**Kick-off: magnetic weld-dressing crawler**

Contractors who maintain steel storage tanks want to dress welds without scaffolding or rope crews. We will build them a remotely driven magnetic crawler with four wheels and a roller brush at its front. Each is made to order, 60 a year. Some customers will add a camera.

What it must do:
- Work on tank shells of 8 m diameter and more, inside and out, on any heading, and cross 6 mm weld beads. Fully loaded, it needs a factor of 2 against coming off.
- Drive at 15 m/min and turn on the spot.
- Carry a rated load of 70 kg at its lifting point, which must also take a fall arrester's 2,800 N in any direction.
- Run the customers' rollers: 116 mm across the wire, 100 to 200 mm wide, 25 mm bore with an 8 mm key, up to 3,000 rpm. Brush force is set from 30 to 150 N. Rollers are changed on site with hand tools.
- Stay where it is if power fails or someone presses stop, on the machine or at the operator's post.

Limits:
- 70 kg at most.
- It passes a round 600 mm manhole, and is no longer than 900 mm.
- 48 V from a 3 kW supply on the ground, through a 50 m tether.
- IP54, days of 35 °C, rust and steel swarf everywhere.

We have our own machine shop and assembly benches, and regular suppliers for castings, sheet metal, mouldings, printed parts, extrusions, springs, rubber, coatings and electronics.

## Design

**What the wall asks for**

The machine and its load may weigh 140 kg together. My early sum for magnets and drives already points to 80 kg for the machine alone, so I work with 150 kg, or 1,472 N. Climbing then takes 1,472 × 0.15 / 4 = 55 N m at each 300 mm wheel.

Peeling matters as much as sliding. The rated load, 687 N, hangs 361 mm from the wall and takes 687 × 361 / 345 = 719 N off the upper wheels. The brush pushes the front wheels off with another 150 × 590 / 345 = 257 N.

Magnetic wheels are the obvious answer. But steel on steel grips at about 0.2, so a factor of 2 against sliding needs 2 × 1,472 / 0.2 = 14.7 kN of pull. Rubber at 0.6 needs 4.9 kN. I therefore use rubber tyres and hang one magnet bar under each axle, clear of the wall.

Each bar has three pole blocks and two blocks between them, magnetised along the bar, that carry most of the flux. With poles alone the steel yoke would have to carry half a pole's flux: 40 mm at about 1 T, or some 22 mm of steel. Mine is 5 mm. The blocks are 30 mm thick and weigh 16 kg for both bars. Aluminium angles take the pull to the side walls, and a stainless skid over a nylon tray comes off with the swarf on it. Four 1 mm shims at each ear let the bar follow tyre wear.

**Turning costs more than climbing**

Steered wheels would turn easily. For a turn on the spot, though, each must swing 41°, and then reaches 117 mm inward from its centre line. That leaves 166 mm for the body, where I need 324. So I skid-steer with fixed wheels.

The price is torque. The bars pull up to 11.6 kN, so a wheel carries (11,600 + 1,472) / 4 = 3.27 kN. With tyres at ±200 and ±172.5 mm, the drive's share of the friction is 0.653, and at a friction of 0.8 a wheel needs 0.653 × 0.8 × 3,270 × 0.15 = 256 N m.

A size 32 strain wave set at 160:1 is rated 178 N m at 2,000 rpm. At a fifth of full speed, 512 rpm, the same life allows 178 × (2,000 / 512)^(1/3) = 280 N m, so the controller turns at that speed. The motor gives 256 / (160 × 0.7) = 2.3 N m, above its rated 1.9 for some seconds but well under its peak of 5.7. The driver stops at 400 N m; the gears take 484. I estimate 11.3 kN on the 7910 hub bearings against a static rating of 14.2, still to be tested.

Opposed drives have 162 mm each. Hub and gears use the first 73, and no closed servo of 600 W with a brake fits into the other 89. I build each drive as a cartridge with a frameless motor, brake and encoder, 160 mm deep. It goes in from outside, on a 116 mm seat with an O-ring, so one can be changed without opening the others.

**A brush that follows the shell**

On the outside of an 8 m tank the shell falls away by (418² − 172.5²) / 8,000 = 18 mm under the brush. Inside, it rises as much. With 11 mm of ground clearance and up to 23 mm of spring travel, the lift needs 52 mm down; I give it 55, and 25 up. A pivoted arm 136 mm long would tilt the head by 34° over those 80 mm, so the head rides on two size 20 profile rails.

A self-locking Tr16 × 4 screw moves it and needs no brake. The 2 N m gearmotor gives 2π × 2 × 0.33 / 0.004, or about 1,000 N, which the driver holds to 500 N for continuous work. With the tank overhead it must push some 270 N: 150 for the brush, and about 120 for the weight of head and carriage.

The lift alone can't hold the force. At 15 mm/s it needs 0.4 s to climb a 6 mm bead, and the machine covers 100 mm in that time. So the head also floats by 30 mm on springs, with a load cell between springs and carriage. Two springs of 5.6 N/mm press and two of 1.6 carry, 14.4 N/mm together. Pressing springs of 3.8 would be softer on beads, but under a lying tank the head's weight of about 95 N would leave the brush only some 115 N. So a bead adds 6 × 14.4 = 86 N until the lift follows: 236 N at most, and 5.5 N m at a spindle whose peak is 4.6. That stays open; the machine must slow down at beads, or the lift get faster. At 27 mm of float, about 305 N, a switch blocks the lift's way down at its driver. If the load cell fails on a wall, the brush can press that hard, and then takes 305 × 590 / 345 = 522 N off the front wheels instead of 257. The bars must be sized for that too.

The spindle needs 150 × 0.4 × 0.058 = 3.5 N m. A motor in line with it would end 249 mm from the middle, outside the wheels at 225. It stands upright instead, behind a 1.5:1 bevel gearbox.

**Body and making**

Two side walls carry everything: wheels, magnets, front wall and the crossbeam under the lifting post. At 60 machines a year I mill them from 44 mm aluminium plate, down to a 3 mm web, with both drive seats cut in one set-up. Castings would need the same seats machined and couldn't be so thin. Hull, lid, yokes and switch brackets are laser cut, and bent where needed. Shafts and drive housings are turned. Magnet trays and belt guard are sintered nylon, which needs no tool. Only the tyres justify a mould.

The post is 42CrMo4. At its shoulder the fall arrester bends it with 2,800 × 113.5 N mm on 30 mm diameter over a 14 mm bore, or 126 MPa before the notch effect of its 2 mm fillet.

Drivers, converter and contactors sit on a finned heat sink that closes a window in the floor, and come out from below with the boards. Motors, gears, bearings, rails, drivers and connectors are bought. The spindle cable hangs in a loop between two angled plugs, and the carriage's thin leads stand in an arch, so both can follow the lift.

Assembly runs from the front wall with its lift to the side walls, hull, electrics, drive cartridges and head, then lid and wheels. The magnets go on last, on a wooden stand. Four jacks in the side walls push a dead machine off the steel.

**Check against the brief**

- Factor of 2 against coming off: missed. I estimate only 1.5 on a 6 mm bead, inside an 8 m tank on an oblique heading, where the rigid body stands on three wheels. Elsewhere it is 2.0 or more, but magnets 30 K warmer lose 6%, which takes the closest cases just below 2. The fall arrester stays on; to be tested. One axle must rock with its magnet bar, so that four wheels stand, and the bars must grow until warm ones give 2; both add weight. All this is for 8 mm plate; the buyer must name the thinnest shell.
- 6 mm beads: to be tested. The skids clear a flat wall by 15 mm, but only an estimated 7.1 at the worst heading. Tread wear takes up to 1 mm of that between shims, so the new axle and bars must leave more.
- 15 m/min: met for short runs; 96°/s on a 150 mm radius gives 15.1, and 600 W at 1.9 N m allow 17.8. A steady 15 still lacks its cooling.
- Turn on the spot: to be tested on level plate with four wheels down. It takes 256 against 280 N m now. Bars that give 2 when warm must pull at least 11.6 / 0.94 = 12.3 kN, which makes it 270; a quarter of full speed would allow only 260. To be tested on a wall too, where climbing adds up to 55 N m on one side; that is over the 280, but under the driver's 400. Missed on three wheels with the rated load, where I estimate up to 347 N m; there it turns in a curve. The rocking axle keeps the fourth wheel down, but with the stronger bars a wall still asks for 270 + 55 = 325 N m. That is over the gears' highest mean of 281 at any speed, so the controller must hold turns to a quarter of the wheels' travel, a limit still to be written, which keeps the mean near 325 × 0.25^(1/3) = 205 N m.
- 70 kg load: met by the drives, 55 N m against 178 rated. Adhesion is as above.
- 2,800 N at the lifting point: to be tested. The post holds if ordered quenched and tempered: its fillet raises the 126 MPa to about 240, against a yield of 650. But I haven't settled the stress at the corners of the hull's window, which must be worked out before release.
- Rollers: met up to 200 mm wide, the room between end sleeve and collar, with a spacer sleeve cut for each width. An end sleeve that reached the bottom of an 8 mm recess in the roller's hub would leave only 196 mm for a flush one. So it stops 4 mm short, and a ring fills the gap in recessed hubs. The motor's limit of 4,500 rpm gives 3,000. Full torque ends near 2,670 rpm. 150 N at 3,000 is missed: it takes 3.5 × 314 = 1,100 W from a 1 kW motor, which must grow.
- 30 to 150 N: met on smooth plate, missed on beads, as above. On upright shells the springs give it at 8 and 16 mm of float. Under a lying tank they must lift the head as well, 150 + 95 = 245 N. They carry 85 N at the float's lower end, so at 23 mm they press with 14.4 × 23 − 85 = 246 N, and a bead still has its 6 mm.
- Roller change: met with hand tools. A pin holds the arbor, and three cheek screws and the end screw free the roller.
- Holding without power: met, except for a power failure on the way down. Each brake holds 1.3 × 160 = 208 N m against 55, and the magnets need no current. Both stop buttons act through a safety relay. If only the 48 V fails, the 24 V made from it goes too, and the brakes close. The spare 24 V feed in the tether would keep them supplied, so it is dead until the operator holds down a switch to lower the machine. To be tested on the way down, where the motors may keep the converter fed for a while: the weight gives up to 1,472 × 0.25 = 368 W. An ideal diode between converter and contactors must block that.
- 70 kg: missed, at an estimated 80 kg. The magnets alone weigh 16 kg. Would the buyer accept that, and what the rocking axle and the stronger bars add?
- Manhole: met; the wheels' corners fit a circle of 541 mm.
- Length: met, 806 mm.
- Supply: to be tested. I estimate 50 A, or 2.4 kW, with the brush at its peak in a climb. With 25 mm² cores the tether then loses 3.6 V.
- IP54: to be tested. So are rust and swarf: the sliders have wipers, but the lead screw runs open and needs a cover.
- 35 °C: to be tested. I estimate 74 °C at the heat sink, where the drivers bear 85, and 65 in the body, where the safety relay bears 70, but only for a mean speed up to about 10 m/min. Steady 15 m/min needs more cooling, to be worked out.
- Camera: met only for its mounting, a seat with four M4 holes on the top box. The tether has no line for a picture, so the camera needs its own cable; radio can't be relied on inside a steel tank.

**It can still fall off the wall**

The model that follows has neither the rocking axle with its stronger bars nor the cooling for a steady 15 m/min. All of them hold up release, and so do a stronger spindle motor, a remedy for the force on beads, the diode, the screw's cover, the limit on turns and the stress sum for the hull's window, which are missing too.

design.py (build123d, millimetres) builds the pieces and their assembly, and ends with product, the parts list, where each made piece names the folder of its shop programs. Its other words: bodies: what moves as one, the first standing still; joins: how the copies of a body hold; joints: a tree, each at 0 in the pose drawn; stops: copies that meet at the end of a range; couples: gears, screws, belts and cables; rolls: how it runs on the floor; springs: their two ends; cables: drawn only; order: each copy with the way it comes from, and how far; show: about six seconds of the product at work; along: threaded on before the wire is fixed; carries: the load of its use; yearly: how many are made in a year; spec: the ratings, loads, sizes and flows of such a product; drives: what moves each axis; tools: tool points with their payload; tolerances: datums, sizes and fits that matter, by piece. Part 1 of 5:

FILE: design.py
"""Magnetic four-wheel crawler that dresses welds on steel tanks with a roller brush.

The head points to -y and the robot's left to +x. Pieces are dimensioned from four datums:
the body's (midway between the axles), a drive's (its axis, z outward from the side wall),
the lift's (the front wall's face, at axle height) and the head's (the spindle's axis).
"""

import math
from functools import cache

from build123d import *


# ---------------------------------------------------------------- standards and fits
PITCH = {3: 0.5, 4: 0.7, 5: 0.8, 6: 1, 8: 1.25, 12: 1.75, 16: 2}  # ISO 261, coarse
CLEARANCE = {3: 3.4, 4: 4.5, 5: 5.5, 6: 6.6, 8: 9, 16: 17.5}  # ISO 273, medium
CAP_HEAD = {3: 5.5, 4: 7, 5: 8.5, 6: 10, 8: 13, 16: 24}  # ISO 4762
BUTTON_HEAD = {3: 5.7, 4: 7.6, 5: 9.5, 6: 10.5}  # ISO 7380
SHOULDER_D, SHOULDER_LENGTH, SHOULDER_THREAD, SHOULDER_HEAD = 6, 10, (5, 9.5), (10, 4.5)  # ISO 7379
COUNTERBORE = {4: 8, 5: 10, 6: 11, 8: 15}
COUNTERSINK = 2.24  # ISO 10642, times the thread
GLAND_PITCH = 1.5  # EN 60423
FIT = 0.04  # off a pilot or a keyed seat
CLOSE_FIT = 0.02  # off a pilot that centres gears, and on a seat in which an outer ring is bonded
N7, K5 = -0.02, 0.01  # ISO 286, on the bores and shafts that grip a bearing
JIG_POSITION = 0.05  # zone of a locating hole that is cut through a jig's bush
SEAT_PLAY = 0.2  # off a drive's spigot, which its O-ring takes up
EDGE = 0.5  # lead-in on seats, and the break on turned corners and on edges that a hand meets
DOWEL_D, DOWEL_LENGTH = 5, 16
DOWEL_SLOT = (DOWEL_D + 1.5, DOWEL_D + 0.05)  # length and width, for the second dowel of a pair
KEY_HEIGHT, KEY_DEPTH = {4: 4, 6: 6, 8: 7}, {4: 2.5, 6: 3.5, 8: 4}  # DIN 6885, by width

# ---------------------------------------------------------------- wheels
WIDTH, WHEELBASE = 450, 345
WHEEL_D, WHEEL_WIDTH = 300, 50
AXLE_Z = WHEEL_D / 2
RIM_D, RIM_BORE, RIM_LEDGE_D, RIM_LEDGE = 278, 262, 250, 3
RIM_KEY = (244, 10)  # root and width of the groove into which the tyre is moulded
WEB = 16
WEB_HOLES, WEB_HOLE_D, WEB_HOLE_PCD = 6, 70, 168
WHEEL_PILOT, WHEEL_PCD = 25, 50
LUGS, LUG_SWEEP = 50, 10  # each chevron trails by this angle from apex to edge
GROOVE_DEPTH, GROOVE_ROOT, GROOVE_FLANK = 4, 2.5, 38

# ---------------------------------------------------------------- body
BODY_LENGTH, BODY_WIDTH, BODY_HEIGHT = 610, 324, 188
TOP, BELLY = BODY_HEIGHT / 2, -BODY_HEIGHT / 2
SHOULDER_R = 62
CHIN_R = 30
BAY = 236  # between the side walls
SIDE = (BODY_WIDTH - BAY) / 2
SIDE_WEB, SIDE_SEAT = 3, 16  # left under the pocket, and round the drives
POCKET_FRONT, POCKET_RIM, POCKET_TOP_RIM, POCKET_R = -269, 5, 4, 8.5
POCKET_FRONT_R = 20  # under the front shoulder
RIM_PAD, RIM_PAD_R = 10, 5  # the pocket's rim is so thick at each screw of the hull and the heat sink
SEAT_BOSS_D, SEAT_COLUMNS, LUG_R = 140, (64, 32), 8  # the columns stand below and above each boss
JACK_LUG_R, BEAM_LUG_R, LUG_HEIGHT = 11, 11, 28
HULL_T, HULL_LAP, HULL_LIP_Y = 2, 12, 207
FLOOR = BELLY + HULL_T
HULL_SCREW_X = (BAY + HULL_LAP) / 2
HULL_SCREW_Z, HULL_FRONT_SCREW_X = (-45, 15), 50
WALL_Y, WALL_T = -282, 12
WALL_TOP, WALL_TOP_WIDTH, WALL_HOLE = 119, 228, (-60, 110)
WALL_SCREW_Z, WALL_DOWEL_Z = (-65, 45), (-45, 15)
WALL_POCKET, WALL_WEB = (160, -62, 26), 4  # width, foot and top of the pocket in its back
WALL_MID_Y = WALL_Y + WALL_T / 2
DECK_FRONT, DECK_REAR, DECK_T = WALL_Y + WALL_T, -194, 14
DECK_SCREW_X, DECK_SCREW_Y, DECK_SCREW_Z = 70, -205, TOP - DECK_T / 2
WALL_SINK, DECK_SINK, BEAM_SINK = 11, 13, 10  # depths of the side walls' counterbores
HEAD_SOCKET = (14, -10)  # x, z on the left wall's nose
FINGER_RECESS = (9, 60, 14)  # under the lid's right edge

LID_LENGTH, LID_WIDTH, LID_T = 484, 320, 4
LID_FRONT_R, LID_REAR_R = 30, 22
NOTCH_MOUTH, NOTCH_ROOT, NOTCH_DEPTH = 188, 116, 29
GASKET_T, GASKET_GAP = 5, 3.5
GASKET_BAND, GASKET_FRONT_BAND, GASKET_R = 5, 14, 6
GASKET_WIDTH, GASKET_FRONT, GASKET_REAR = 306, -209, 228
LID_Z = TOP + GASKET_GAP
LID_BAR, LID_PLAY, LID_RIB_SPAN = (5, 380, 20), 0.5, 60
LID_BAR_X = (BAY - LID_BAR[0]) / 2 - LID_PLAY

POST_Y, POST_D, POST_TOP = -35, 38, 142
POST_PILOT, POST_PILOT_D, POST_BASE_D, POST_DOWEL = 3, 26, 44, (17.5, 0)
POST_THREAD, POST_THREAD_LENGTH, LID_NUT_THREAD, POST_FILLET = (30, 1.5), 17, 12, 2
LID_WASHER, LID_WASHER_SQUEEZE = (30, POST_D, 2), 0.3
LID_WASHER_GAP = LID_WASHER[2] - LID_WASHER_SQUEEZE
LID_NUT_Z = (LID_Z + LID_T + LID_WASHER_GAP, POST_TOP - LID_WASHER_GAP)
BEAM_TOP, BEAM_T, BEAM_WIDTH, BEAM_WAIST, BEAM_END, BEAM_FOOT = 72, 22, 60, 40, 66, 24
BEAM_SCREWS = [(POST_Y + s * 25, BEAM_TOP - BEAM_T / 2) for s in (-1, 1)]
EYE_R, EYE_WIRE, EYE_Z, EYE_TURN = 25.5, 11, 69, 28

# ---------------------------------------------------------------- magnets
# One bar spans the belly under each axle: three poles, and between them two blocks magnetised along the bar (a Halbach array).
# On 8 mm plate the front bar pulls 5,450 N at a gap of 13, 3,850 at 20, 2,600 at 27 and 1,400 at 38, and the rear one a sixth less;
# 30 K of warmth take off 6%. The body is rigid: heading obliquely on an 8 m tank it stands on three wheels, and a bar's middle keeps
# nearer to the shell than the free wheel does. The factor is on the weight, the rated load and the brush's force together.
#   On an 8 m tank              mean gap   room under a skid   factor against peeling   the same on a 6 mm weld
#   outside, up or down            11             7.1                   4.1                      3.0
#   outside, oblique               21             7.1                   3.3                      2.3
#   round it, either side          15             9.3                   4.5                      3.7
#   inside, up or down             19            14                     2.8                      2.0
#   inside, oblique                26             7.7                   2.1                      1.5
BAR_LENGTHS = {"Front": 120, "Rear": 100}  # along y
BAR_Y = dict(zip(BAR_LENGTHS, (-WHEELBASE / 2, WHEELBASE / 2)))
BAR_PULL = {"Front": 6200, "Rear": 5400}  # N, at the smallest gap
POLE_WIDTH, LINK_WIDTH, MAGNET_T, MAGNET_JOINT = 80, 45, 30, 0.5
POLE_PITCH = POLE_WIDTH + LINK_WIDTH + 2 * MAGNET_JOINT
BAR_WIDTH = 2 * POLE_PITCH + POLE_WIDTH
SHIMS, SHIM_T, YOKE_T = 4, 1, 5
YOKE_Z = AXLE_Z + BELLY - SHIMS * SHIM_T - YOKE_T
RIB_T, RIB_EAR = 5, 20  # angle 30 x 20 x 5
EAR_X = (BAY / 2 + HULL_LAP + 1, BODY_WIDTH / 2)
YOKE_SCREW_X, YOKE_DOWEL_X, YOKE_SCREW_Y = 140, 154, 12  # y from the blocks' ends
CAGE_FLOOR, CAGE_WALL, CAGE_PLAY, CAGE_NOSE, SKID_RAMP, MAGNET_COVER_T = 1, 1.5, 0.4, 6.5, 6, 1
CAGE_WIDTH, CAGE_TOP = BAR_WIDTH + CAGE_PLAY + 2 * CAGE_WALL, -13.5
MAGNET_COVER_SCREW_X, MAGNET_COVER_SCREW_Z = 110, -18.5
JACK_X, JACK_Y, JACK, JACK_ACCESS = 140, 79, (12, 175), 9
JACK_COLLAR, JACK_BALL, JACK_BALL_Z, JACK_PAD = (17, 6), 10, 13, (25, 9.5, 21)

# ---------------------------------------------------------------- wheel drive
WHEEL_OUT = (WIDTH - BODY_WIDTH) / 2
WHEEL_IN = WHEEL_OUT - WHEEL_WIDTH
WEB_IN = WHEEL_IN + (WHEEL_WIDTH - WEB) / 2
SEAT_D, FLANGE_D, FLANGE_T, FLANGE_PCD = 116, 140, 7, 128
BARREL_D, BARREL_END, WAIST_D, WAIST, HIP_D, HIP = 114, -63, 80, (-25, -8), 92, -49
NOSE_D, NOSE_END = 80, 17
SEAT_RING = (112, 2.5)  # O-ring, bore and cord
SEAT_RING_Z = -4.5
HUB_BEARING = (50, 72, 12)  # 7910, back to back
HUB_BEARING_Z = (-28, -7)
HUB_END, HUB_SHOULDER = HUB_BEARING_Z[0], HUB_BEARING_Z[1] + HUB_BEARING[2]
HUB_SPACER = HUB_BEARING_Z[1] - HUB_BEARING_Z[0] - HUB_BEARING[2]
HUB_SHIM, HUB_NIP = 0.5, 0.03  # shims are picked to the measured rings, spacers and seats
INNER_SHIM, OUTER_SHIM = (HUB_BEARING[0] + 0.2, 56, HUB_SHIM), (66, HUB_BEARING[1] - 0.2, HUB_SHIM)
CIRCLIP_D, CIRCLIP_T, CIRCLIP_GROOVE = 75, 2.5, 2.65  # DIN 472 for 72
CIRCLIP_Z = HUB_SHOULDER + HUB_SHIM
LIP_SEAL = (55, 72, 8)  # DIN 3760
HUB_FLANGE_D, HUB_FLANGE_T, HUB_BORE, HUB_BORE_END = 64, 12, 20, WEB_IN + 7
HUB_THROAT, HUB_RECESS, HUB_RECESS_D = 25, (-11, 14, 26), (42, 39)  # two steps that lighten the hub shaft beyond the flexspline's screws
HUB_TAPPED, HUB_DRILLED = HUB_FLANGE_T - 1, HUB_FLANGE_T + 1  # the wheel screws' holes stop short of the lip seal's land
CLAMP_D, CLAMP_T, CLAMP_BORE = 56, 3, 22
GEAR_RATIO = 160  # strain wave set of size 32
FLEX_Z, FLEX_BOSS, FLEX_BOSS_D, FLEX_PILOT, FLEX_PCD, FLEX_D = HUB_END - CLAMP_T, 5, 52, 26, 40, 81.6
FLEX_ROOM, FLEX_RELIEF = 86, 1.5  # the housings' bore round the flexspline, and the room before its mouth
SPLINE_D, SPLINE_PCD, SPLINE_Z = 110, 100, (-73, -59)
FLEX_SCREWS, SPLINE_HOLES = 8, 16
WAVE_Z, WAVE_BORE = (-71, -56), 12
WAVE_KEY = (4, 12)
WAVE_KEY_Z = sum(WAVE_Z) / 2 - 0.5
MOTOR_LIP, MOTOR_FLANGE_T, MOTOR_CASE_D, MOTOR_END = 3, 6, 90, -123
SPLINE_HEAD_HOLE = 9.2  # in the motor's flange, round the heads of the spline's screws
MOTOR_WAIST_D, MOTOR_WAIST = 82, (-111, SPLINE_Z[0] - MOTOR_FLANGE_T)
STATOR_D, STATOR_BORE, STACK_Z = 76, 50, (-115, -89)
WINDING_D, WINDING_Z = 70, (-119, -87)
ROTOR_D, ROTOR_BORE, ROTOR_Z = 49, 18, (-116, -88)
FRONT_BEARING, FRONT_BEARING_Z, FRONT_BEARING_SEAT = (15, 32, 9), -85, 7  # 6002
REAR_BEARING, REAR_BEARING_Z = (12, 28, 8), -130  # 6001
PRELOAD_SPRING = (24.4, 27.6, 0.8)  # as fitted
SHIELD_END, SHIELD_PCD = -132, 83
BRAKE_D, BRAKE_T, BRAKE_PCD, BRAKE_BORE, BRAKE_FLAT = 56, 16, 48, 10, 4.5
BRAKE_END = SHIELD_END - BRAKE_T
ENCODER_T, MAGNET_CARRIER, CARRIER_SPIGOT = 6, (8, 4), (6, 3)
ROTOR_END = BRAKE_END + 3
CAP_D, CAP_BORE, CAP_END, CAP_FLANGE_T = 66, 62, -160, 2
LEAD_NOTCH, MOTOR_LEAD_Z = (9, 10), -117.5  # over the rear end winding
PLUG_HOLE, PLUG_SOCKET, SOCKET_R, BRAKE_LEAD_Z, ENCODER_LEAD_Z = 10, (8, 5), 30, -140, -152.5
MOTOR_CABLE, FEEDBACK_CABLE, SPINDLE_CABLE = 6, 4, 9

# ---------------------------------------------------------------- lift
LIFT_DOWN, LIFT_UP = 55, 25  # an 8 m tank falls away by 18 under the brush
RAIL_X, RAIL_WIDTH, RAIL_HEIGHT, RAIL_BOTTOM = 94, 20, 17.5, BELLY  # ISO 12090 size 20
RAIL_HOLE_Z = tuple(108 - 60 * k for k in range(4))
RAIL_HOLE, RAIL_COUNTERBORE, RAIL_SINK = 6, 9.5, 8.5
RAIL_SEAT, RAIL_PLAY = 2, 0.3  # each rail lies in a groove in the front wall, against its outer flank
SLIDER_WIDTH, SLIDER_LENGTH, SLIDER_HEIGHT, SLIDER_HOLES, SLIDER_Z = 44, 77.5, 30, (32, 36), 0
SLIDER_THREAD, SLIDER_SINK = 6, 6.5  # the screws take 5.5 of the thread
RAIL_CAP, RAIL_CAP_HOLES = (40, 32, 3), (26, 22)
SCREW_Y, SCREW_D, SCREW_LEAD = -23, 16, 4  # Tr16 x 4
SCREW_BEARING = (10, 26, 8)  # 6000
BEARING_RELIEF = 22
BLOCK_WIDTH, BLOCK_DEPTH, BLOCK_Z = 60, 41, (48, 76)
BLOCK_SCREWS = [(s * 22, BLOCK_Z[0] + 7) for s in (-1, 1)]
BLOCK_DOWELS = [(x, BLOCK_Z[1] - 8) for x, _ in BLOCK_SCREWS]
RETAINER_T = 3
GUARD_POST_D, GUARD_POSTS = 10, [(s * 17.5, -15) for s in (-1, 1)]
GUARD_DEPTH, GUARD_Z, GUARD_T = 23, 108, 4
TONGUE_WIDTH, TONGUE_T, TONGUE_BOTTOM, TONGUE_SCREW_Z = 20, 11, 82, 90
FOOT_X, FOOT_DEPTH, FOOT_Z = (-71, 26), 46, (-80, -70)
FOOT_SCREWS, FOOT_DOWELS = ([(x, sum(FOOT_Z) / 2) for x in pair] for pair in ((-24, 20), (-14, 10)))
LIFT_MOTOR_X, LIFT_MOTOR_D, LIFT_MOTOR_LENGTH, LIFT_MOTOR_PILOT, LIFT_MOTOR_PCD = -49.5, 42, 95, 25, 35
LIFT_SHAFT_D, LIFT_SHAFT_FLAT = 8, 3.5
LIFT_PULLEY_TEETH, LIFT_PULLEY_D, LIFT_PULLEY_WIDTH, LIFT_PULLEY_HUB = 30, 27.9, 11, 7  # HTD 3M
LIFT_PULLEY_Z = FOOT_Z[0] - 1 - LIFT_PULLEY_HUB - LIFT_PULLEY_WIDTH
BELT_GUARD_HEIGHT, BELT_GUARD_WALL = 23, 2
BELT_GUARD_SCREWS = [(LIFT_MOTOR_X / 2, SCREW_Y), (19, -39)]
BUFFER = (18, 26, 6)
NUT_D, NUT_FLANGE, NUT_SCREW_X = 28, (48, 30, SHOULDER_LENGTH), 19
NUT_FLOAT, NUT_PLAY = 1, 0.1  # on its diameters and under its flange, so that it centres on the screw
NUT_BRACKET_Z = (FOOT_Z[1] + BUFFER[2] + LIFT_DOWN, BLOCK_Z[0] - BUFFER[2] - LIFT_UP - NUT_FLANGE[2])
NUT_BRACKET_WIDTH = 52
NUT_BRACKET_SCREWS = [(s * 17, sum(NUT_BRACKET_Z) / 2) for s in (-1, 1)]
SWITCH_X, SWITCH_Y, SWITCH_D, SWITCH_LENGTH, SWITCH_LEAD, SWITCH_GAP = 43, -16, 12, 44, 40, 2
SWITCH_BRACKET, SWITCH_SHELF_Z, SWITCH_SCREW_DROP = (30, 28, 19), (98, -26), 14
SHEET_T, BEND_R = 2, 2
FLAG, FLAG_Z, FLAG_SCREW_DROP = (20, 41, 22), 52, 17
# Panel connectors with angled plugs: thread, its pitch and length, body, rise of the leg's axis, leg
SPINDLE_PLUG, MOTOR_PLUG, SENSOR_PLUG = (20, GLAND_PITCH, 8, 25, 18, 40), (16, GLAND_PITCH, 20, 15, 23, 22), (12, 1, 20, 10, 16, 20)
# The spindle's cable loop, which lift and float flex: each plug's turn away from the other, its lowest point, its radius in diameters
ELBOW_SPLAY, LOOP_Z, LOOP_BEND = 5, 32, 3.8
# The carriage's two leads stand in an arch between its plate and their plug: 107 long, of which the lowest lift takes 87
LEAD_X, LEAD_ARCH, SENSOR_CABLE = -64, 106, 3
MOTOR_SOCKET, SENSOR_SOCKETS = (-42, 66), [(LEAD_X, 40), (64, 68), (64, -78)]  # the carriage's leads and the limit switches

# ---------------------------------------------------------------- carriage and float
PLATE_BACK, PLATE_T = -49, 10
PLATE_FRONT = PLATE_BACK - PLATE_T
PLATE_EDGE, PLATE_TOP, PLATE_STEP_X, PLATE_R = 103, 110, -26, 10
PLATE_FOOT, PLATE_BOTTOM, PLATE_HIP, PLATE_SHOULDER = 116, -32, 28, (-92, 82)
WINDOW_X, WINDOW_Z = (51, 85), ((66, 92), (32, 55))
PLATE_HOLE, PLATE_EDGE_HOLES = (95, 101), (-15, 20)
PLATE_SINK = 6
PACKER = (SLIDER_WIDTH, RAIL_SEAT - PLATE_BACK - SLIDER_HEIGHT, 50)
FLOAT, FLOAT_X, FLOAT_SLIDER_Z, FLOAT_SLIDER_SINK = 30, 12, 64, 5.5
ARM_X, ARM_Z, ARM_DEPTH = (-57, -19), (33, 92), 39
ARM_MID = sum(ARM_X) / 2
ARM_SLAB_FRONT, ARM_SLAB_T, WING_END, WING_Y = -154, 12, 7, (-124, -109)
ARM_SCREWS = [(ARM_MID + s * 12, z) for s in (-1, 1) for z in (42, 73)]
CELL_Y, CELL_D, CELL_LENGTH = -140, 25, 20
CELL_Z = ARM_Z[1] - ARM_SLAB_T - CELL_LENGTH
BRIDGE, SPRING_SPAN = (90, 26, 8), 64
FLOAT_SHAFT_D, FLOAT_SHAFT_PLAY, FLOAT_BUFFER = 16, 1.5, (16.4, 28, 10)
FLOAT_SHAFTS = [(ARM_MID + s * SPRING_SPAN / 2, CELL_Y) for s in (-1, 1)] + [(ARM_MID, -79)]  # two carry springs, one the stops
# Springs below the bridge press the head down and those above carry it; together they go from 85 N up to 349 N down, all through the
# load cell. 150 N on the brush is reached at 16 of the float's 30 on a wall and at 23 with the tank overhead, and 30 N at 1 on a floor.
SPRING_D, SPRING_COILS, SPRING_SEAT = 22, 8, 2
FLOAT_SPRING, CARRYING_SPRING = (2.4, 63), (1.8, 65)  # wire and free length; 5.6 and 1.6 N/mm
# A switch sees the hood come up 3 before the float is solid, at 305 N, and blocks the lift's way down at its driver
FLOAT_SWITCH_X, FLOAT_SWITCH_SHELF_Z, FLOAT_SWITCH_RANGE, FLOAT_TRIP = -76, 52, 8, FLOAT - 3
POINTER, POINTER_D, POINTER_LENGTH, POINTER_TOP = (-1, -116), 8, 55, 141

# ---------------------------------------------------------------- head
SPINDLE_Y, SPINDLE_Z = -418, 69
LIFT_TO_HEAD_Y, LIFT_TO_HEAD_Z = WALL_Y - SPINDLE_Y, AXLE_Z - SPINDLE_Z
HOOD_X, HOOD_Y, HOOD_TOP, HOOD_T = (-148, 91), (-28, 72), 74, 10
CHEEK_T, CHEEK_REAR, CHEEK_BOTTOM = 15, 68, -37
CHEEK_TOP = HOOD_TOP - HOOD_T
CHEEK_SCREW_Y, CHEEK_SINK = (-18, 32, 58), 5.5
HOOD_BACK_T, HOOD_BACK_FLANGE, HOOD_BACK_SCREWS = 1, 22, [(-104 + 44 * k, 55) for k in range(4)]
SHAFT_SEATS = [(x, y + LIFT_TO_HEAD_Y) for x, y in FLOAT_SHAFTS]
SHAFT_Z = (HOOD_TOP - SPRING_SEAT, ARM_Z[1] + LIFT_TO_HEAD_Z)
FLOAT_SHAFT_LENGTH = SHAFT_Z[1] - SHAFT_Z[0]
FLOAT_SPRING_Z, CARRYING_SPRING_Z = (SHAFT_Z[0], CELL_Z - BRIDGE[2] + LIFT_TO_HEAD_Z), (CELL_Z + LIFT_TO_HEAD_Z, SHAFT_Z[1])
BUFFER_SEAT, BUFFER_Z = (ARM_MID, CELL_Y + LIFT_TO_HEAD_Y), FLOAT_SPRING_Z[1] - FLOAT - FLOAT_BUFFER[2]  # under the load cell
FLOAT_SWITCH_Z = HOOD_TOP - LIFT_TO_HEAD_Z + FLOAT_TRIP + FLOAT_SWITCH_RANGE
LEAD_HOLE = (LEAD_X, FLOAT_SWITCH_Z + SWITCH_LEAD)
FLOAT_RAIL_Y, FLOAT_RAIL_Z, FLOAT_RAIL_HOLE_Z = PLATE_FRONT + LIFT_TO_HEAD_Y - SLIDER_HEIGHT, (75, 185), (100, 160)
RAIL_POST, RAIL_POST_FOOT = (32, 18), (38, 12)
RAIL_POST_SCREWS = [(FLOAT_X + s * 9, y) for s in (-1, 1) for y in (16, 38)]

BOX_X, BOX_Y, BOX_TOP, BOX_TOP_T, BOX_R = (-116, 40), (-23, 76), 191, 4, 22
BOX_SLIT_X, BOX_SLIT = (-101, -19), 3
BOX_PORT, BOX_PORT_D = (-3, 131), 13
BOX_TAB, BOX_TAB_Y = 18, ((20, 48), (46, 72))
BOX_SCREWS = [(x, y) for x, (y0, y1) in zip((BOX_X[0] - 11, BOX_X[1] + 11), BOX_TAB_Y) for y in (y0 + 7, y1 - 7)]
PAD, PAD_D, PAD_DEPTH, PAD_HOLES = (-82, 30), 42, 1, 40  # seat for an accessory such as a camera
POINTER_HOLE = 12

BRUSH_X, BRUSH_LENGTH, ROLLER_D = -130, 100, 56
BRUSH_D, TUFT_D, TUFT_ROWS, TUFTS, TUFT_PITCH, TUFT_FIRST, TUFT_ANGLE = 116, 7, 9, 9, 10, 12, 33
BRUSH_RECESS, BRUSH_KEY, SLEEVE_SEAT = (47, 8), (8, 50), 40
ARBOR_D, ARBOR_COLLAR_D, ARBOR_COLLAR_X, ARBOR_NECK_D = 25, 32, (74, 86), 15
LOCK_X, LOCK_D, LOCK_DEPTH = 81, 5, 8  # a pin through the drive cheek holds the arbor while the brush is changed
FIXED_BEARING, FIXED_BEARING_X = (20, 47, 14), 88  # 6204
FREE_BEARING, FREE_BEARING_X = (20, 42, 12), -145  # 6004
WIDEST_ROLLER = 200  # fits between end sleeve and collar
ARBOR_END, END_SLEEVE_D, END_SLEEVE_END = FREE_BEARING_X + 1, 34, ARBOR_COLLAR_X[0] - WIDEST_ROLLER
FLANGE_X, FLANGE_Z, FLANGE_NOSE_Z = (HOOD_X[1], 112), (-33, 49), 13
FLANGE_SCREWS = [(y, z) for y in (-20, 20) for z in (-26, 26)]
FLANGE_SINK, FLANGE_BORE = 12, 37

HOUSING, HOUSING_WALL, HOUSING_X, HOUSING_Z = 92, 4, 154, (-25, 198)
HOUSING_TOP_T, HOUSING_FLOOR_T = 4, 2
VENT, VENT_X, VENT_Z = (17, 8), [130 + 25 * k for k in range(3)], 56
COVER_SCREW = (163, 34)
INNER_COVER_SCREWS = [(s * 35, 85) for s in (-1, 1)]  # y, z on the face toward the top box
HOUSING_SOCKET, TERMINAL_BOX = (182, 80), 24  # the motor's connector stands through a slot in the rear wall
FAN, FAN_AT, FAN_HOLES, FAN_OPENING, FAN_GUARD_T = (60, 25), (140, 130), 50, 52, 1.5  # on the rear wall
FLOOR_VENT_X, FLOOR_VENT_Y = (138, 188), (25, 35)
HOUSING_PORT, HOUSING_PORT_D = (123.5, -18), 16
HATCH, HATCH_AT, HATCH_HOLES, HATCH_OPENING = (50, 50, 3), (164.5, 1), 40, 34
BEVEL, BEVEL_RATIO, BEVEL_PILOT, BEVEL_HOLES, BEVEL_SHAFT_D = 45, 1.5, 32, 34, 15  # the gearbox's cube
BEVEL_PINION_R, BEVEL_FACE = 11, 0.3  # pitch radius, and the teeth's share of the cone's length
ADAPTER_D, ADAPTER_TOP, ADAPTER_T = 44, 62, 8
MOUNT_X, MOUNT_HALF, MOUNT_PILOT = (FLANGE_X[1], HOUSING_X - BEVEL / 2), HOUSING / 2 - HOUSING_WALL - 0.5, 2
MOUNT_Z, MOUNT_EAR = (HOUSING_Z[0] + HOUSING_FLOOR_T, 44), (12, 12, 92)
MOUNT_SCREWS, MOUNT_SINK, GEARBOX_SINK = [(-33, 21), (33, 21), (33, -2)], 7, 6
FLOOR_SCREWS = [(122, s * 33) for s in (-1, 1)]
COUPLING_D, COUPLING_BORE, COUPLING_HUB, COUPLING_KEY, SPIDER = 30, 12, 9, (4, 8), (17, 19, 9)
COUPLING_X = FIXED_BEARING_X + FIXED_BEARING[2]
COUPLING_END = COUPLING_X + 2 * COUPLING_HUB + SPIDER[2]
SPINDLE_MOTOR_D, SPINDLE_MOTOR_LENGTH, SPINDLE_MOTOR_PILOT, SPINDLE_MOTOR_PCD = 80, 120, 50, 68
MOTOR_SHAFT_D, MOTOR_SHAFT_Z, MOTOR_KEY = 19, (-33, -3), (6, 20)
BRACKET_X, BRACKET_Z, BRACKET_SINK = (137, 171), (8, 41), 6
BRACKET_SCREWS = [(HOUSING_X + s * 10, 15) for s in (-1, 1)]

# ---------------------------------------------------------------- electrics
# Climbing and brushing, the drivers and the 24 V converter give 65 W to the heat sink, and motors, gears and brakes a mean of 190 W to the
# body. The sink passes 0.8 W/K to the air and 4 W/K into the side walls, and the body 7.5 W/K to the air: on a day of 35 deg C the
# sink reaches 74, where the drivers bear 85, and the body 65, where the safety relay bears 70.
TRAY_WIDTH, TRAY_TONGUE, TRAY_Y, TRAY_T, TRAY_POST = 212, 114, (-28, 38, 117), 3, 75  # y: its front, its shoulders and its tongue's end
TRAY_POSTS = [(x, y) for x in (-99, 99) for y in (-9, 19)]
SINK, SINK_Y, SINK_GASKET_T, HULL_WINDOW = (258, 206, 4), 5, 1, (218, 182)
FINS, FIN, FIN_PITCH = 11, (2.5, 20), 18
SINK_Z = BELLY - 0.8 * SINK_GASKET_T
TRAY_Z = SINK_Z + TRAY_POST
TRAY_TOP = TRAY_Z + TRAY_T
SINK_SCREW_Y, SINK_NUT_X, CLINCH_NUT = (-92, -44, 5, 54, 102), (-81, -27, 27, 81), (5.4, 7.9, 2)
CONVERTER, CONVERTER_AT, CONVERTER_HOLES = (100, 26, 18), (0, 81), 90
CONTACTOR, CONTACTORS, CONTACTOR_HOLES, TERMINAL, TERMINAL_Z = (40, 40, 36), [(-27, 42), (27, 42)], 28, 8, 30
PRECHARGE, PRECHARGE_AT, PRECHARGE_HOLES = (16, 30, 16), (81, 5), 20
RESISTOR, RESISTOR_AT, RESISTOR_HOLES = (136, 30, 22), (0, 1), 126
RELAY, RELAY_AT, RELAY_HOLES, RELAY_LUG, RELAY_LUG_Y = (114, 99, 22.5), (0, 61), 122, (130, 12, 3), -30
DRIVER, DRIVER_BASE, DRIVER_HOLES, DRIVER_PLUG = (50, 52, 26), (50, 68, 3), 60, 9
DRIVER_PORTS = {"supply": (-12, 15), "bus": (12, 15), "motor": (-12, -20), "feedback": (12, -20)}
DRIVER_Y, DRIVER_PITCH = (-51, 60), 3 * FIN_PITCH
BOARD_T, BOARD_POST, STANDOFF_D = 1.6, 10, 4.2
BOARD_Z = TRAY_Z + BOARD_POST
FUSE_BOARD, FUSE_BOARD_AT, FUSE_BOARD_HOLES = (186, 64), (0, 5), [(x, y) for x in (-88, 12, 88) for y in (-27, 27)]
FUSE_OUTLETS = [(24 * k, 20) for k in (3, -3, 2, -2, -1, 1, 0)]  # in the order of the drivers, then the braking unit; all behind the crossbeam
FUSE_INLETS = {"plus": (60, -20), "minus": (-60, -20)}
CONTROLLER, CONTROLLER_AT, CONTROLLER_HOLES = (106, 72), (0, 80), [(x, y) for x in (-48, 48) for y in (-31, 31)]
CONTROLLER_PORTS = {"upper": (-32, -30), "lower": (-16, -30), "cell": (2, -30), "bus": (26, -30), "relay": (-48, 0), "tether": (47, 8),
                    "supply": (-30, 30), "stop": (-14, 30), "coil 1": (3, 30), "coil 2": (20, 30)}
STOP_AT, STOP_D, STOP_DEPTH = (0, 5), 22, 45  # IEC 60947-5-1
SOCKET_DEPTH, PANEL_NUT = 24, 5
PANEL_SEAL_T, PANEL_GAP = 1, 0.8  # free and squeezed
POWER_SOCKET_AT, POWER_SOCKET_D = (-75, -30), 32
DATA_SOCKET_AT, DATA_SOCKET_D = (60, 5), 16
EARTH_AT = (-100, 235)

LOCK_WASHER, WIDE_WASHER, STOP_WASHER = (5.3, 10, 1), (5.3, 15, 1.2), (6.6, 22, 2)
ROTOR_WASHER = (4.3, 16, 1.5)
BONDED_SEAL, BONDED_SEAL_T = {4: (4.5, 7), 5: (5.7, 9), 6: (6.7, 11), 8: (8.7, 14), 12: (12.7, 18)}, 1
# Dark screws are class 12.9 in black zinc flake, bright ones A2-70. All but those of the magnet covers and the idle cheek are set with
# medium threadlocker, which also closes the tapped holes that go through.
SCREWS = {  # standard, thread, length
    "Wall screw": ("ISO4762", 6, 45), "Deck screw": ("ISO4762", 5, 40), "Deck front screw": ("ISO10642", 5, 20),
    "Beam screw": ("ISO4762", 8, 50), "Post bolt": ("ISO4762", 16, 40), "Magnet screw": ("ISO10642", 6, 35),
    "Hull screw": ("ISO7380", 4, 10), "Yoke screw": ("ISO4762", 8, 30), "Magnet cover screw": ("ISO7380", 4, 12),
    "Wheel screw": ("ISO4762", 8, 25), "Drive screw": ("ISO4762", 6, 16), "Flexspline screw": ("ISO4762", 8, 16),
    "Spline screw": ("ISO4762", 5, 25), "Wave screw": ("ISO4762", 4, 8), "Motor screw": ("ISO4762", 5, 30),
    "Brake screw": ("ISO4762", 3, 30), "Cap screw": ("ISO4762", 3, 16),
    "Rail screw": ("ISO4762", 5, 18), "Rail cap screw": ("ISO10642", 3, 10), "Block screw": ("ISO4762", 6, 25),
    "Guard screw": ("ISO7380", 5, 45), "Tongue screw": ("ISO7380", 5, 20), "Foot screw": ("ISO4762", 5, 25),
    "Lift motor screw": ("ISO10642", 4, 16), "Set screw": ("ISO4026", 4, 5), "Belt guard screw": ("ISO4762", 4, 30),
    "Nut bracket screw": ("ISO4762", 6, 16), "Switch screw": ("ISO7380", 4, 10), "Slider screw": ("ISO4762", 5, 30),
    "Float slider screw": ("ISO4762", 5, 10), "Float rail screw": ("ISO4762", 5, 20), "Rail post screw": ("ISO10642", 6, 20),
    "Flag screw": ("ISO7380", 3, 8), "Arm screw": ("ISO4762", 6, 16), "Cell screw": ("ISO4762", 6, 12),
    "Bridge screw": ("ISO4762", 6, 14), "Shaft screw": ("ISO10642", 6, 20), "Pointer screw": ("ISO4762", 5, 12),
    "Stop screw": ("ISO4762", 6, 12), "Cheek screw": ("ISO4762", 5, 16), "Hood back screw": ("ISO7380", 4, 10),
    "Box screw": ("ISO7380", 4, 10), "Flange screw": ("ISO4762", 5, 20), "Mount screw": ("ISO4762", 6, 25),
    "Coupling screw": ("ISO4762", 4, 8), "Arbor screw": ("ISO7380", 6, 16), "Spindle motor screw": ("ISO4762", 5, 16),
    "Gearbox screw": ("ISO4762", 4, 20), "Bracket screw": ("ISO4762", 4, 20), "Fan screw": ("ISO7380", 4, 30),
    "Floor screw": ("ISO7380", 4, 10), "Cover screw": ("ISO7380", 5, 16), "Hatch screw": ("ISO10642", 3, 6),
    "Sink screw": ("ISO7380", 4, 16), "Unit screw": ("ISO7380", 4, 12), "Post screw": ("ISO7380", 4, 10),
    "Tray screw": ("ISO7380", 4, 10), "Driver screw": ("ISO7380", 3, 6), "Relay screw": ("ISO7380", 3, 8), "Board screw": ("ISO7380", 3, 6),
}

LEFT, RIGHT, REAR, FRONT, UP, DOWN = (1, 0, 0), (-1, 0, 0), (0, 1, 0), (0, -1, 0), (0, 0, 1), (0, 0, -1)
HANGING, STANDING = (Align.CENTER, Align.CENTER, Align.MAX), (Align.CENTER, Align.CENTER, Align.MIN)
CENTRE = [(0, 0)]


# ================================================================ patterns and features
def ring(pcd, count, start=0, about=(0, 0)):
    """Points on a pitch circle."""
    angles = [math.radians(start + 360 * k / count) for k in range(count)]
    return [(about[0] + pcd / 2 * math.cos(a), about[1] + pcd / 2 * math.sin(a)) for a in angles]


def corners(first, second, about=(0, 0)):
    """Four points on a rectangle."""
    return [(about[0] + s * first / 2, about[1] + t * second / 2) for s in (-1, 1) for t in (-1, 1)]


def facing(way, station, points):
    """Places on a face that looks this way; points give the other two coordinates, in x, y, z order."""
    axis = [abs(v) for v in way].index(1)
    return [Plane((*p[:axis], station, *p[axis:]), REAR if axis == 0 else LEFT, way).location for p in points]


def drill(places, d, depth):
    with Locations(*places):
        Cylinder(d / 2, depth, align=HANGING, mode=Mode.SUBTRACT)


def tap(places, size, depth, blind=True):
    """A tapped hole; a blind one is drilled three pitches deeper."""
    drill(places, size, depth)
    if blind:
        drill(places, size - PITCH[size], depth + 3 * PITCH[size])


def screw_hole(places, size, depth, sink=0):
    """A clearance hole, counterbored if it has a sink."""
    drill(places, CLEARANCE[size], depth)
    if sink:
        drill(places, COUNTERBORE[size], sink)


def seat(places, d, depth, lead_in=EDGE):
    """A hole with a chamfered mouth."""
    drill(places, d, depth)
    with Locations(*places):
        Cone(d / 2 - EDGE, d / 2 + lead_in, lead_in + EDGE, align=HANGING, mode=Mode.SUBTRACT)


def dowel_seats(places, depth):
    """A hole for the first dowel, and a slot that points at it for the second, so that their distance may stray."""
    first, second = places
    mouth = Plane(second.position, first.position - second.position, Plane(second).z_dir)
    seat([first], DOWEL_D, depth)
    with BuildSketch(mouth) as slot:
        SlotOverall(*DOWEL_SLOT)
    extrude(slot.sketch, -depth, mode=Mode.SUBTRACT)
    with BuildPart(mode=Mode.PRIVATE) as lead_in:
        with BuildSketch(mouth):
            SlotOverall(*[size + 2 * EDGE for size in DOWEL_SLOT])
        extrude(amount=2 * EDGE, both=True)
        chamfer(lead_in.faces().sort_by(Axis(mouth.origin, mouth.z_dir))[0].edges(), 2 * EDGE)
    add(lead_in.part, mode=Mode.SUBTRACT)


def countersink(places, size, depth):
    seat(places, CLEARANCE[size], depth, (COUNTERSINK * size - CLEARANCE[size]) / 2)


def block(x, y, z, mode=Mode.ADD):
    """A box between these limits."""
    with Locations((sum(x) / 2, sum(y) / 2, sum(z) / 2)):
        Box(abs(x[1] - x[0]), abs(y[1] - y[0]), abs(z[1] - z[0]), mode=mode)


def span(first, second, radius=0, mode=Mode.ADD):
    """A rectangle between these limits."""
    size = abs(first[1] - first[0]), abs(second[1] - second[0])
    with Locations((sum(first) / 2, sum(second) / 2)):
        RectangleRounded(*size, radius, mode=mode) if radius else Rectangle(*size, mode=mode)


def both(size):
    return -size / 2, size / 2


def round_corners(sketch, radii):
    """Fillets the sketch's corner nearest to each point."""
    for point, radius in radii:
        fillet(sketch.vertices().sort_by_distance((*point, 0))[0], radius)


def outline(plane, points):
    """A polygon; a third number rounds that corner."""
    with BuildSketch(plane) as shape:
        Polygon(*[p[:2] for p in points], align=None)
        round_corners(shape, [(p[:2], p[2]) for p in points if len(p) > 2])
    return shape.sketch


def section(start, outside, inside=(), edge=EDGE):
    """Half section of a round piece about z. Steps are (diameter, end); outer corners are chamfered."""
    def steps(rows):
        return [(d / 2, z) for (d, end), begin in zip(rows, [start] + [r[1] for r in rows]) for z in (begin, end)]

    sharp = steps(outside) + steps(list(inside) or [(0, outside[-1][1])])[::-1]
    points = []
    for before, here, after in zip(sharp[-1:] + sharp, sharp, sharp[1:] + sharp[:1]):
        a, b = Vector(*before) - Vector(*here), Vector(*after) - Vector(*here)
        if edge and here[0] and b.cross(a).Z > 0 and min(a.length, b.length) > 1.9 * edge:
            points += [tuple(Vector(*here) + way.normalized() * edge)[:2] for way in (a, b)]
        else:
            points.append(here)
    return outline(Plane.XZ, points)


def groove(root, top, z):
    """Cuts a ring between two diameters."""
    revolve(section(z[0], [(max(root, top), z[1])], [(min(root, top), z[1])], 0), Axis.Z, mode=Mode.SUBTRACT)


def strip(plane, line, thickness, radii):
    """Section of a bent sheet whose left face follows the line; radii are the bends' inner ones."""
    ways = [(Vector(*b) - Vector(*a)).normalized() for a, b in zip(line, line[1:])]
    rights = [Vector(w.Y, -w.X) * thickness for w in ways]
    shifts = [rights[0], *((a + b) / (1 + a.dot(b) / thickness ** 2) for a, b in zip(rights, rights[1:])), rights[-1]]
    left, right = [tuple(p) for p in line], [tuple(Vector(*p) + s)[:2] for p, s in zip(line, shifts)]
    for k, radius in enumerate(radii, 1):
        turns_left = ways[k - 1].cross(ways[k]).Z > 0
        left[k] += (radius if turns_left else radius + thickness,)
        right[k] += (radius + thickness if turns_left else radius,)
    return outline(plane, right + left[::-1])


def keyseat(shaft, key, z):
    """A DIN 6885 seat on the +y side of a shaft about z."""
    with BuildSketch(Plane.XZ.offset(-shaft / 2)) as slot:
        with Locations((0, z)):
            SlotOverall(key[1], key[0], rotation=90)
    extrude(slot.sketch, KEY_DEPTH[key[0]], mode=Mode.SUBTRACT)


def keyway(bore, width, z):
    """A DIN 6885 way on the +y side of a bore about z."""
    block(both(width + FIT), (0, bore / 2 + KEY_HEIGHT[width] - KEY_DEPTH[width] + 0.3), z, Mode.SUBTRACT)


# ================================================================ body
def body_outline(inset=0):
    y, z = BODY_LENGTH / 2 - inset, TOP - inset
    return [(-y, -z, CHIN_R - inset), (y, -z, CHIN_R - inset), (y, z, SHOULDER_R - inset), (-y, z, SHOULDER_R - inset)]


def yoke_stations():
    """y of the magnet bars' ears, from front to rear."""
    return [BAR_Y[end] + y for end, length in BAR_LENGTHS.items() for y in both(length + 2 * YOKE_SCREW_Y)]


def hull_stations():
    """y of the hull's screws beside the outer ears."""
    return min(yoke_stations()), max(yoke_stations())

def side_pockets():
    """The pocket of a side wall, with a lug at each screw, and its deeper part beside the drives."""
    rear, low, high = BODY_LENGTH / 2 - POCKET_RIM, BELLY + POCKET_RIM, TOP - POCKET_TOP_RIM
    axles, (first, second, third, fourth), tip = both(WHEELBASE), yoke_stations(), BELLY + LUG_HEIGHT

    def lug(start, end, root, tip):
        return [(start, root, POCKET_R), (start, tip, 3), (end, tip, 3), (end, root, POCKET_R)]

    def pad(at):
        """Its corners: along the rim, in from the outline, and radius."""
        foot = RIM_PAD_R + RIM_PAD - POCKET_RIM
        return [(at - foot, POCKET_RIM, POCKET_R), (at - RIM_PAD_R, RIM_PAD, 3), (at + RIM_PAD_R, RIM_PAD, 3), (at + foot, POCKET_RIM, POCKET_R)]

    jack = JACK_Y - JACK_LUG_R
    sink_pads = [(y, BELLY + t, r) for at in SINK_SCREW_Y[1:-1] for y, t, r in pad(at)]
    sink_pads[-2:] = [(jack, BELLY + RIM_PAD, POCKET_R)]  # the last one joins the jack's lug
    hull_pads = [(BODY_LENGTH / 2 - t, z, r) for at in HULL_SCREW_Z for z, t, r in pad(at)]
    above = [(POST_Y, BEAM_END / 2 + 3, BEAM_TOP - BEAM_T), (DECK_SCREW_Y, LUG_R, TOP - DECK_T - 5)]
    edge = [(POCKET_FRONT, tip, POCKET_R), *lug(POCKET_FRONT, first + LUG_R, low, tip)[2:], *lug(second - LUG_R, -jack, low, tip), *sink_pads,
            *lug(jack, third + LUG_R, low, tip)[1:], *lug(fourth - LUG_R, fourth + LUG_R, low, tip),
            (rear, low, CHIN_R - POCKET_RIM), *hull_pads, (rear, high, SHOULDER_R - POCKET_TOP_RIM),
            *[p for y, r, z in above for p in lug(y + r, y - r, high, z)], (POCKET_FRONT, high, POCKET_FRONT_R)]
    (front_screw, _), (rear_screw, _) = BEAM_SCREWS
    with BuildSketch() as pocket:
        add(outline(Plane.XY, edge))
        span((front_screw + BEAM_LUG_R, rear_screw - BEAM_LUG_R), (0, TOP - FINGER_RECESS[2] - SIDE_WEB), POCKET_R)
    with BuildSketch() as deep:
        add(pocket.sketch)
        with Locations(*[(y, 0) for y in axles]):
            Circle(SEAT_BOSS_D / 2, mode=Mode.SUBTRACT)
            for width, side in zip(SEAT_COLUMNS, (Align.MAX, Align.MIN)):
                Rectangle(width, TOP, align=(Align.CENTER, side), mode=Mode.SUBTRACT)
        span((DECK_SCREW_Y - LUG_R, axles[0]), (0, TOP), mode=Mode.SUBTRACT)  # the deck screw's lug joins the column
        fillet([v for v in deep.vertices() if any(abs(abs(v.X - y) - width / 2) < 0.01 for y in axles for width in SEAT_COLUMNS)], POCKET_R)
        round_corners(deep, [((DECK_SCREW_Y - LUG_R, SEAT_BOSS_D / 3), POCKET_R)])
    return Plane.YZ * pocket.sketch, Plane.YZ * deep.sketch


@cache
def side_wall():
    """What both side walls share; x runs outward from the inner face."""
    pocket, deep = side_pockets()
    axles, (foremost, *in_rim, hindmost) = [(y, 0) for y in both(WHEELBASE)], SINK_SCREW_Y
    with BuildPart() as wall:
        extrude(outline(Plane.YZ, body_outline()), SIDE)
        with BuildSketch(Plane.YZ) as rebate:  # the hull lies in it
            Rectangle(2 * BODY_LENGTH, 2 * BODY_HEIGHT)
            add(outline(Plane.XY, body_outline(HULL_T)), mode=Mode.SUBTRACT)
            span((-BODY_LENGTH, HULL_LIP_Y - POCKET_R), (FLOOR, BODY_HEIGHT), mode=Mode.SUBTRACT)
            round_corners(rebate, [((HULL_LIP_Y - POCKET_R, TOP - HULL_T), POCKET_R)])
        extrude(amount=HULL_LAP, mode=Mode.SUBTRACT)
        extrude(pocket, SIDE - SIDE_SEAT, dir=LEFT, mode=Mode.SUBTRACT)
        extrude(deep, SIDE - SIDE_WEB, dir=LEFT, mode=Mode.SUBTRACT)
        seat(facing(LEFT, SIDE, axles), SEAT_D, SIDE_SEAT, 2 * EDGE)
        tap(facing(LEFT, SIDE, [p for a in axles for p in ring(FLANGE_PCD, 6, about=a)]), 6, 10.5)  # blind: they lie outside the O-ring
        screw_hole(facing(LEFT, SIDE, [(WALL_MID_Y, z) for z in WALL_SCREW_Z]), 6, SIDE, WALL_SINK)
        screw_hole(facing(LEFT, SIDE, [(DECK_SCREW_Y, DECK_SCREW_Z)]), 5, SIDE, DECK_SINK)
        screw_hole(facing(LEFT, SIDE, BEAM_SCREWS), 8, SIDE, BEAM_SINK)
        dowel_seats(facing(RIGHT, 0, [(WALL_MID_Y, z) for z in WALL_DOWEL_Z]), DOWEL_LENGTH / 2 + 1)
        tap(facing(DOWN, FLOOR, [(HULL_LAP / 2, y) for y in in_rim]), 4, RIM_PAD - HULL_T, blind=False)
        tap(facing(DOWN, FLOOR, [(HULL_LAP / 2, y) for y in (foremost, hindmost, *hull_stations())]), 4, 11)
        tap(facing(REAR, BODY_LENGTH / 2 - HULL_T, [(HULL_LAP / 2, z) for z in HULL_SCREW_Z]), 4, RIM_PAD - HULL_T, blind=False)
        tap(facing(DOWN, BELLY, [(YOKE_SCREW_X - BAY / 2, y) for y in yoke_stations()]), 8, 21)
        jacks = [(JACK_X - BAY / 2, y) for y in both(2 * JACK_Y)]
        tap(facing(DOWN, BELLY, jacks), JACK[0], LUG_HEIGHT, blind=False)
        drill(facing(UP, TOP, jacks), JACK_ACCESS, POCKET_TOP_RIM + 3)  # for the jacks' driver, inside the lid's gasket
    return wall.part


@cache
def make_left_side_wall():
    nose, (size, pitch, length) = facing(FRONT, -BODY_LENGTH / 2, [HEAD_SOCKET]), SPINDLE_PLUG[:3]
    with BuildPart() as wall:
        add(side_wall())
        drill(nose, size, length + 4)  # tapped for the spindle cable's connector
        drill(nose, size - pitch, BODY_LENGTH / 2 + POCKET_FRONT + 1)
    return wall.part


@cache
def make_right_side_wall():
    depth, length, drop = FINGER_RECESS
    with BuildPart() as wall:
        add(side_wall())
        with BuildSketch(Plane.YZ.offset(SIDE)), Locations((POST_Y, TOP)):
            RectangleRounded(length, 2 * drop, POCKET_R)
        extrude(amount=-depth, mode=Mode.SUBTRACT)
        seat(facing(DOWN, BELLY, [(YOKE_DOWEL_X - BAY / 2, y) for y in yoke_stations()]), DOWEL_D, DOWEL_LENGTH - YOKE_T + 1)
        mirror(about=Plane.YZ, mode=Mode.REPLACE)
    return wall.part


def switch_screws(x=SWITCH_X, shelves=SWITCH_SHELF_Z):
    return [(x + s, z - SWITCH_SCREW_DROP) for z in shelves for s in both(SWITCH_BRACKET[0] - 12)]


def rail_cap_holes(x):
    """The two over the front wall come last."""
    return sorted(corners(*RAIL_CAP_HOLES, (x, (WALL_T - RAIL_CAP_HOLES[1]) / 2)), key=lambda p: p[1])


@cache
def make_front_wall():
    """Closes the body and carries the lift. Its tapped holes go through, and threadlocker closes them."""
    low, high, flank = BAY / 2, WALL_TOP_WIDTH / 2, RAIL_X + RAIL_WIDTH / 2
    half = [(low, FLOOR), (low, TOP), (high, TOP + low - high, 8), (high, WALL_TOP)]
    with BuildPart() as wall:
        extrude(outline(Plane.XZ, half + [(-p[0], *p[1:]) for p in half[::-1]]), WALL_T, dir=REAR)
        with BuildSketch(Plane.XZ.offset(-WALL_T)):
            span(both(WALL_POCKET[0]), WALL_POCKET[1:], POCKET_R)
            with Locations((SWITCH_X, SWITCH_SHELF_Z[1] - SWITCH_SCREW_DROP)):
                SlotOverall(SWITCH_BRACKET[0], 12, mode=Mode.SUBTRACT)
        extrude(amount=WALL_T - WALL_WEB, mode=Mode.SUBTRACT)
        tap(facing(FRONT, 0, [(x, z) for x in both(2 * RAIL_X) for z in RAIL_HOLE_Z] + [(0, TONGUE_SCREW_Z)]), 5, WALL_T, blind=False)
        tap(facing(FRONT, 0, switch_screws()), 4, WALL_T, blind=False)
        tap(facing(FRONT, 0, [WALL_HOLE]), 5, WALL_T, blind=False)  # spare, for an accessory
        for s in -1, 1:
            block((s * flank, s * (flank - RAIL_WIDTH - RAIL_PLAY)), (0, RAIL_SEAT), (FLOOR, WALL_TOP), Mode.SUBTRACT)
        drill(facing(FRONT, 0, [MOTOR_SOCKET]), MOTOR_PLUG[0], WALL_T)  # M16 x 1.5
        drill(facing(FRONT, 0, SENSOR_SOCKETS), SENSOR_PLUG[0], WALL_T)  # M12 x 1
        seat(facing(FRONT, 0, BLOCK_DOWELS + FOOT_DOWELS), DOWEL_D, DOWEL_LENGTH / 2)
        screw_hole(facing(FRONT, 0, BLOCK_SCREWS), 6, WALL_T)
        screw_hole(facing(FRONT, 0, FOOT_SCREWS), 5, WALL_T)
        countersink(facing(FRONT, 0, [(x, DECK_SCREW_Z) for x in both(2 * DECK_SCREW_X)]), 5, WALL_T)
        for way in LEFT, RIGHT:
            tap(facing(way, way[0] * low, [(WALL_T / 2, z) for z in WALL_SCREW_Z]), 6, 14)
            seat(facing(way, way[0] * low, [(WALL_T / 2, z) for z in WALL_DOWEL_Z]), DOWEL_D, DOWEL_LENGTH / 2)
            tap(facing(UP, WALL_TOP, rail_cap_holes(way[0] * RAIL_X)[2:]), 3, 8)
        tap(facing(DOWN, FLOOR, [(x, WALL_T / 2) for x in both(2 * HULL_FRONT_SCREW_X)]), 4, 9)
    return wall.part


@cache
def make_front_deck():
    """y runs back from the front wall, z up from the body's top."""
    depth, level = DECK_REAR - DECK_FRONT, DECK_SCREW_Z - TOP
    with BuildPart() as deck:
        block(both(BAY), (0, depth), (-DECK_T, 0))
        with BuildSketch(Plane.XY.offset(-DECK_T)):  # lightened from below
            span(both(BAY - 40), (18, depth - 6), POCKET_R)
        extrude(amount=DECK_T - SIDE_WEB, mode=Mode.SUBTRACT)
        tap(facing(FRONT, 0, [(x, level) for x in both(2 * DECK_SCREW_X)]), 5, 10)
        for way in LEFT, RIGHT:
            tap(facing(way, way[0] * BAY / 2, [(DECK_SCREW_Y - DECK_FRONT, level)]), 5, 11)
    return deck.part


def hull_screws():
    """Those in the floor, and those in the rear."""
    sides = both(2 * HULL_SCREW_X)
    return ([(x, y) for x in sides for y in hull_stations()] + [(x, WALL_MID_Y) for x in both(2 * HULL_FRONT_SCREW_X)],
            [(x, z) for x in sides for z in HULL_SCREW_Z])


def sink_nuts():
    """Along the front and the rear of the hull's window."""
    return [(x, SINK_Y + y) for x in SINK_NUT_X for y in both((SINK[1] + HULL_WINDOW[1]) / 2)]


def sink_screws():
    """Those along the sides draw the heat sink and the hull against the side walls."""
    return [(x, y) for x in both(2 * HULL_SCREW_X) for y in SINK_SCREW_Y] + sink_nuts()


@cache
def make_hull():
    """Floor, rear and rear shoulder in one sheet; its seams are caulked once it is screwed on. The heat sink closes its window."""
    rear, top = BODY_LENGTH / 2 - HULL_T, TOP - HULL_T
    line = [(WALL_Y, FLOOR), (rear, FLOOR), (rear, top), (HULL_LIP_Y, top)]
    in_floor, in_rear = hull_screws()
    with BuildPart() as hull:
        extrude(strip(Plane.YZ, line, HULL_T, (CHIN_R - HULL_T, SHOULDER_R - HULL_T)), BAY / 2 + HULL_LAP - 0.3, both=True)
        with BuildSketch(Plane.XY.offset(BELLY)):
            with Locations((0, SINK_Y)):
                RectangleRounded(*HULL_WINDOW, 3)
            with Locations(*[(x, WALL_Y) for x in both(2 * RAIL_X)]):
                Rectangle(RAIL_WIDTH + 1, 2 * RAIL_SEAT + 1)
        extrude(amount=HULL_T, mode=Mode.SUBTRACT)
        screw_hole(facing(DOWN, BELLY, in_floor + sink_screws()), 4, HULL_T)
        drill(facing(DOWN, BELLY, sink_nuts()), CLINCH_NUT[0], HULL_T)
        screw_hole(facing(REAR, BODY_LENGTH / 2, in_rear), 4, HULL_T)
        drill(facing(DOWN, BELLY, [EARTH_AT]), 5, HULL_T)
        for at, d in (STOP_AT, STOP_D), (POWER_SOCKET_AT, POWER_SOCKET_D), (DATA_SOCKET_AT, DATA_SOCKET_D):
            drill(facing(REAR, BODY_LENGTH / 2, [at]), d + 0.4, HULL_T)
    return hull.part


@cache
def make_lid():
    x, y = LID_WIDTH / 2, LID_LENGTH / 2
    half = [(NOTCH_ROOT / 2, NOTCH_DEPTH - y, 5), (NOTCH_MOUTH / 2, -y, 5), (x, -y, LID_FRONT_R), (x, y, LID_REAR_R)]
    with BuildPart() as lid:
        extrude(outline(Plane.XY, half + [(-p[0], *p[1:]) for p in half[::-1]]), LID_T)
        drill(facing(UP, LID_T, [(0, POST_Y)]), POST_THREAD[0] + 2 * POST_FILLET, LID_T)
    return lid.part


@cache
def make_lid_bar():
    """Stitch welded under the lid; it stiffens it and keeps it square between the side walls."""
    with BuildPart() as bar:
        Box(*LID_BAR, align=HANGING)
    return bar.part


@cache
def make_lid_rib():
    """Two of them lead the lid nut's pull out to the bars."""
    with BuildPart() as rib:
        Box(2 * LID_BAR_X - LID_BAR[0], LID_BAR[0], LID_BAR[2], align=HANGING)
    return rib.part


@cache
def make_lid_nut():
    """The sleeve of the post. Turned by hand, it draws the lid down on its gasket as far as the post's shoulder.

    A rubber washer at each end keeps rain from its thread and from that shoulder; the eye squeezes the upper one.
    """
    start, end = LID_NUT_Z
    with BuildPart() as sleeve:
        revolve(section(start, [(POST_D, end)], [(POST_THREAD[0] + 1, end - LID_NUT_THREAD), (POST_THREAD[0], end)]), Axis.Z)
    return sleeve.part


@cache
def make_lid_gasket():
    """Its wide front centres its push on the lid nut, so that the lid lies level and squeezes it evenly."""
    with BuildPart() as gasket:
        with BuildSketch():
            span(both(GASKET_WIDTH), (GASKET_FRONT, GASKET_REAR), GASKET_R + GASKET_BAND)
            span(both(GASKET_WIDTH - 2 * GASKET_BAND), (GASKET_FRONT + GASKET_FRONT_BAND, GASKET_REAR - GASKET_BAND), GASKET_R, mode=Mode.SUBTRACT)
        extrude(amount=-GASKET_T)
    return gasket.part
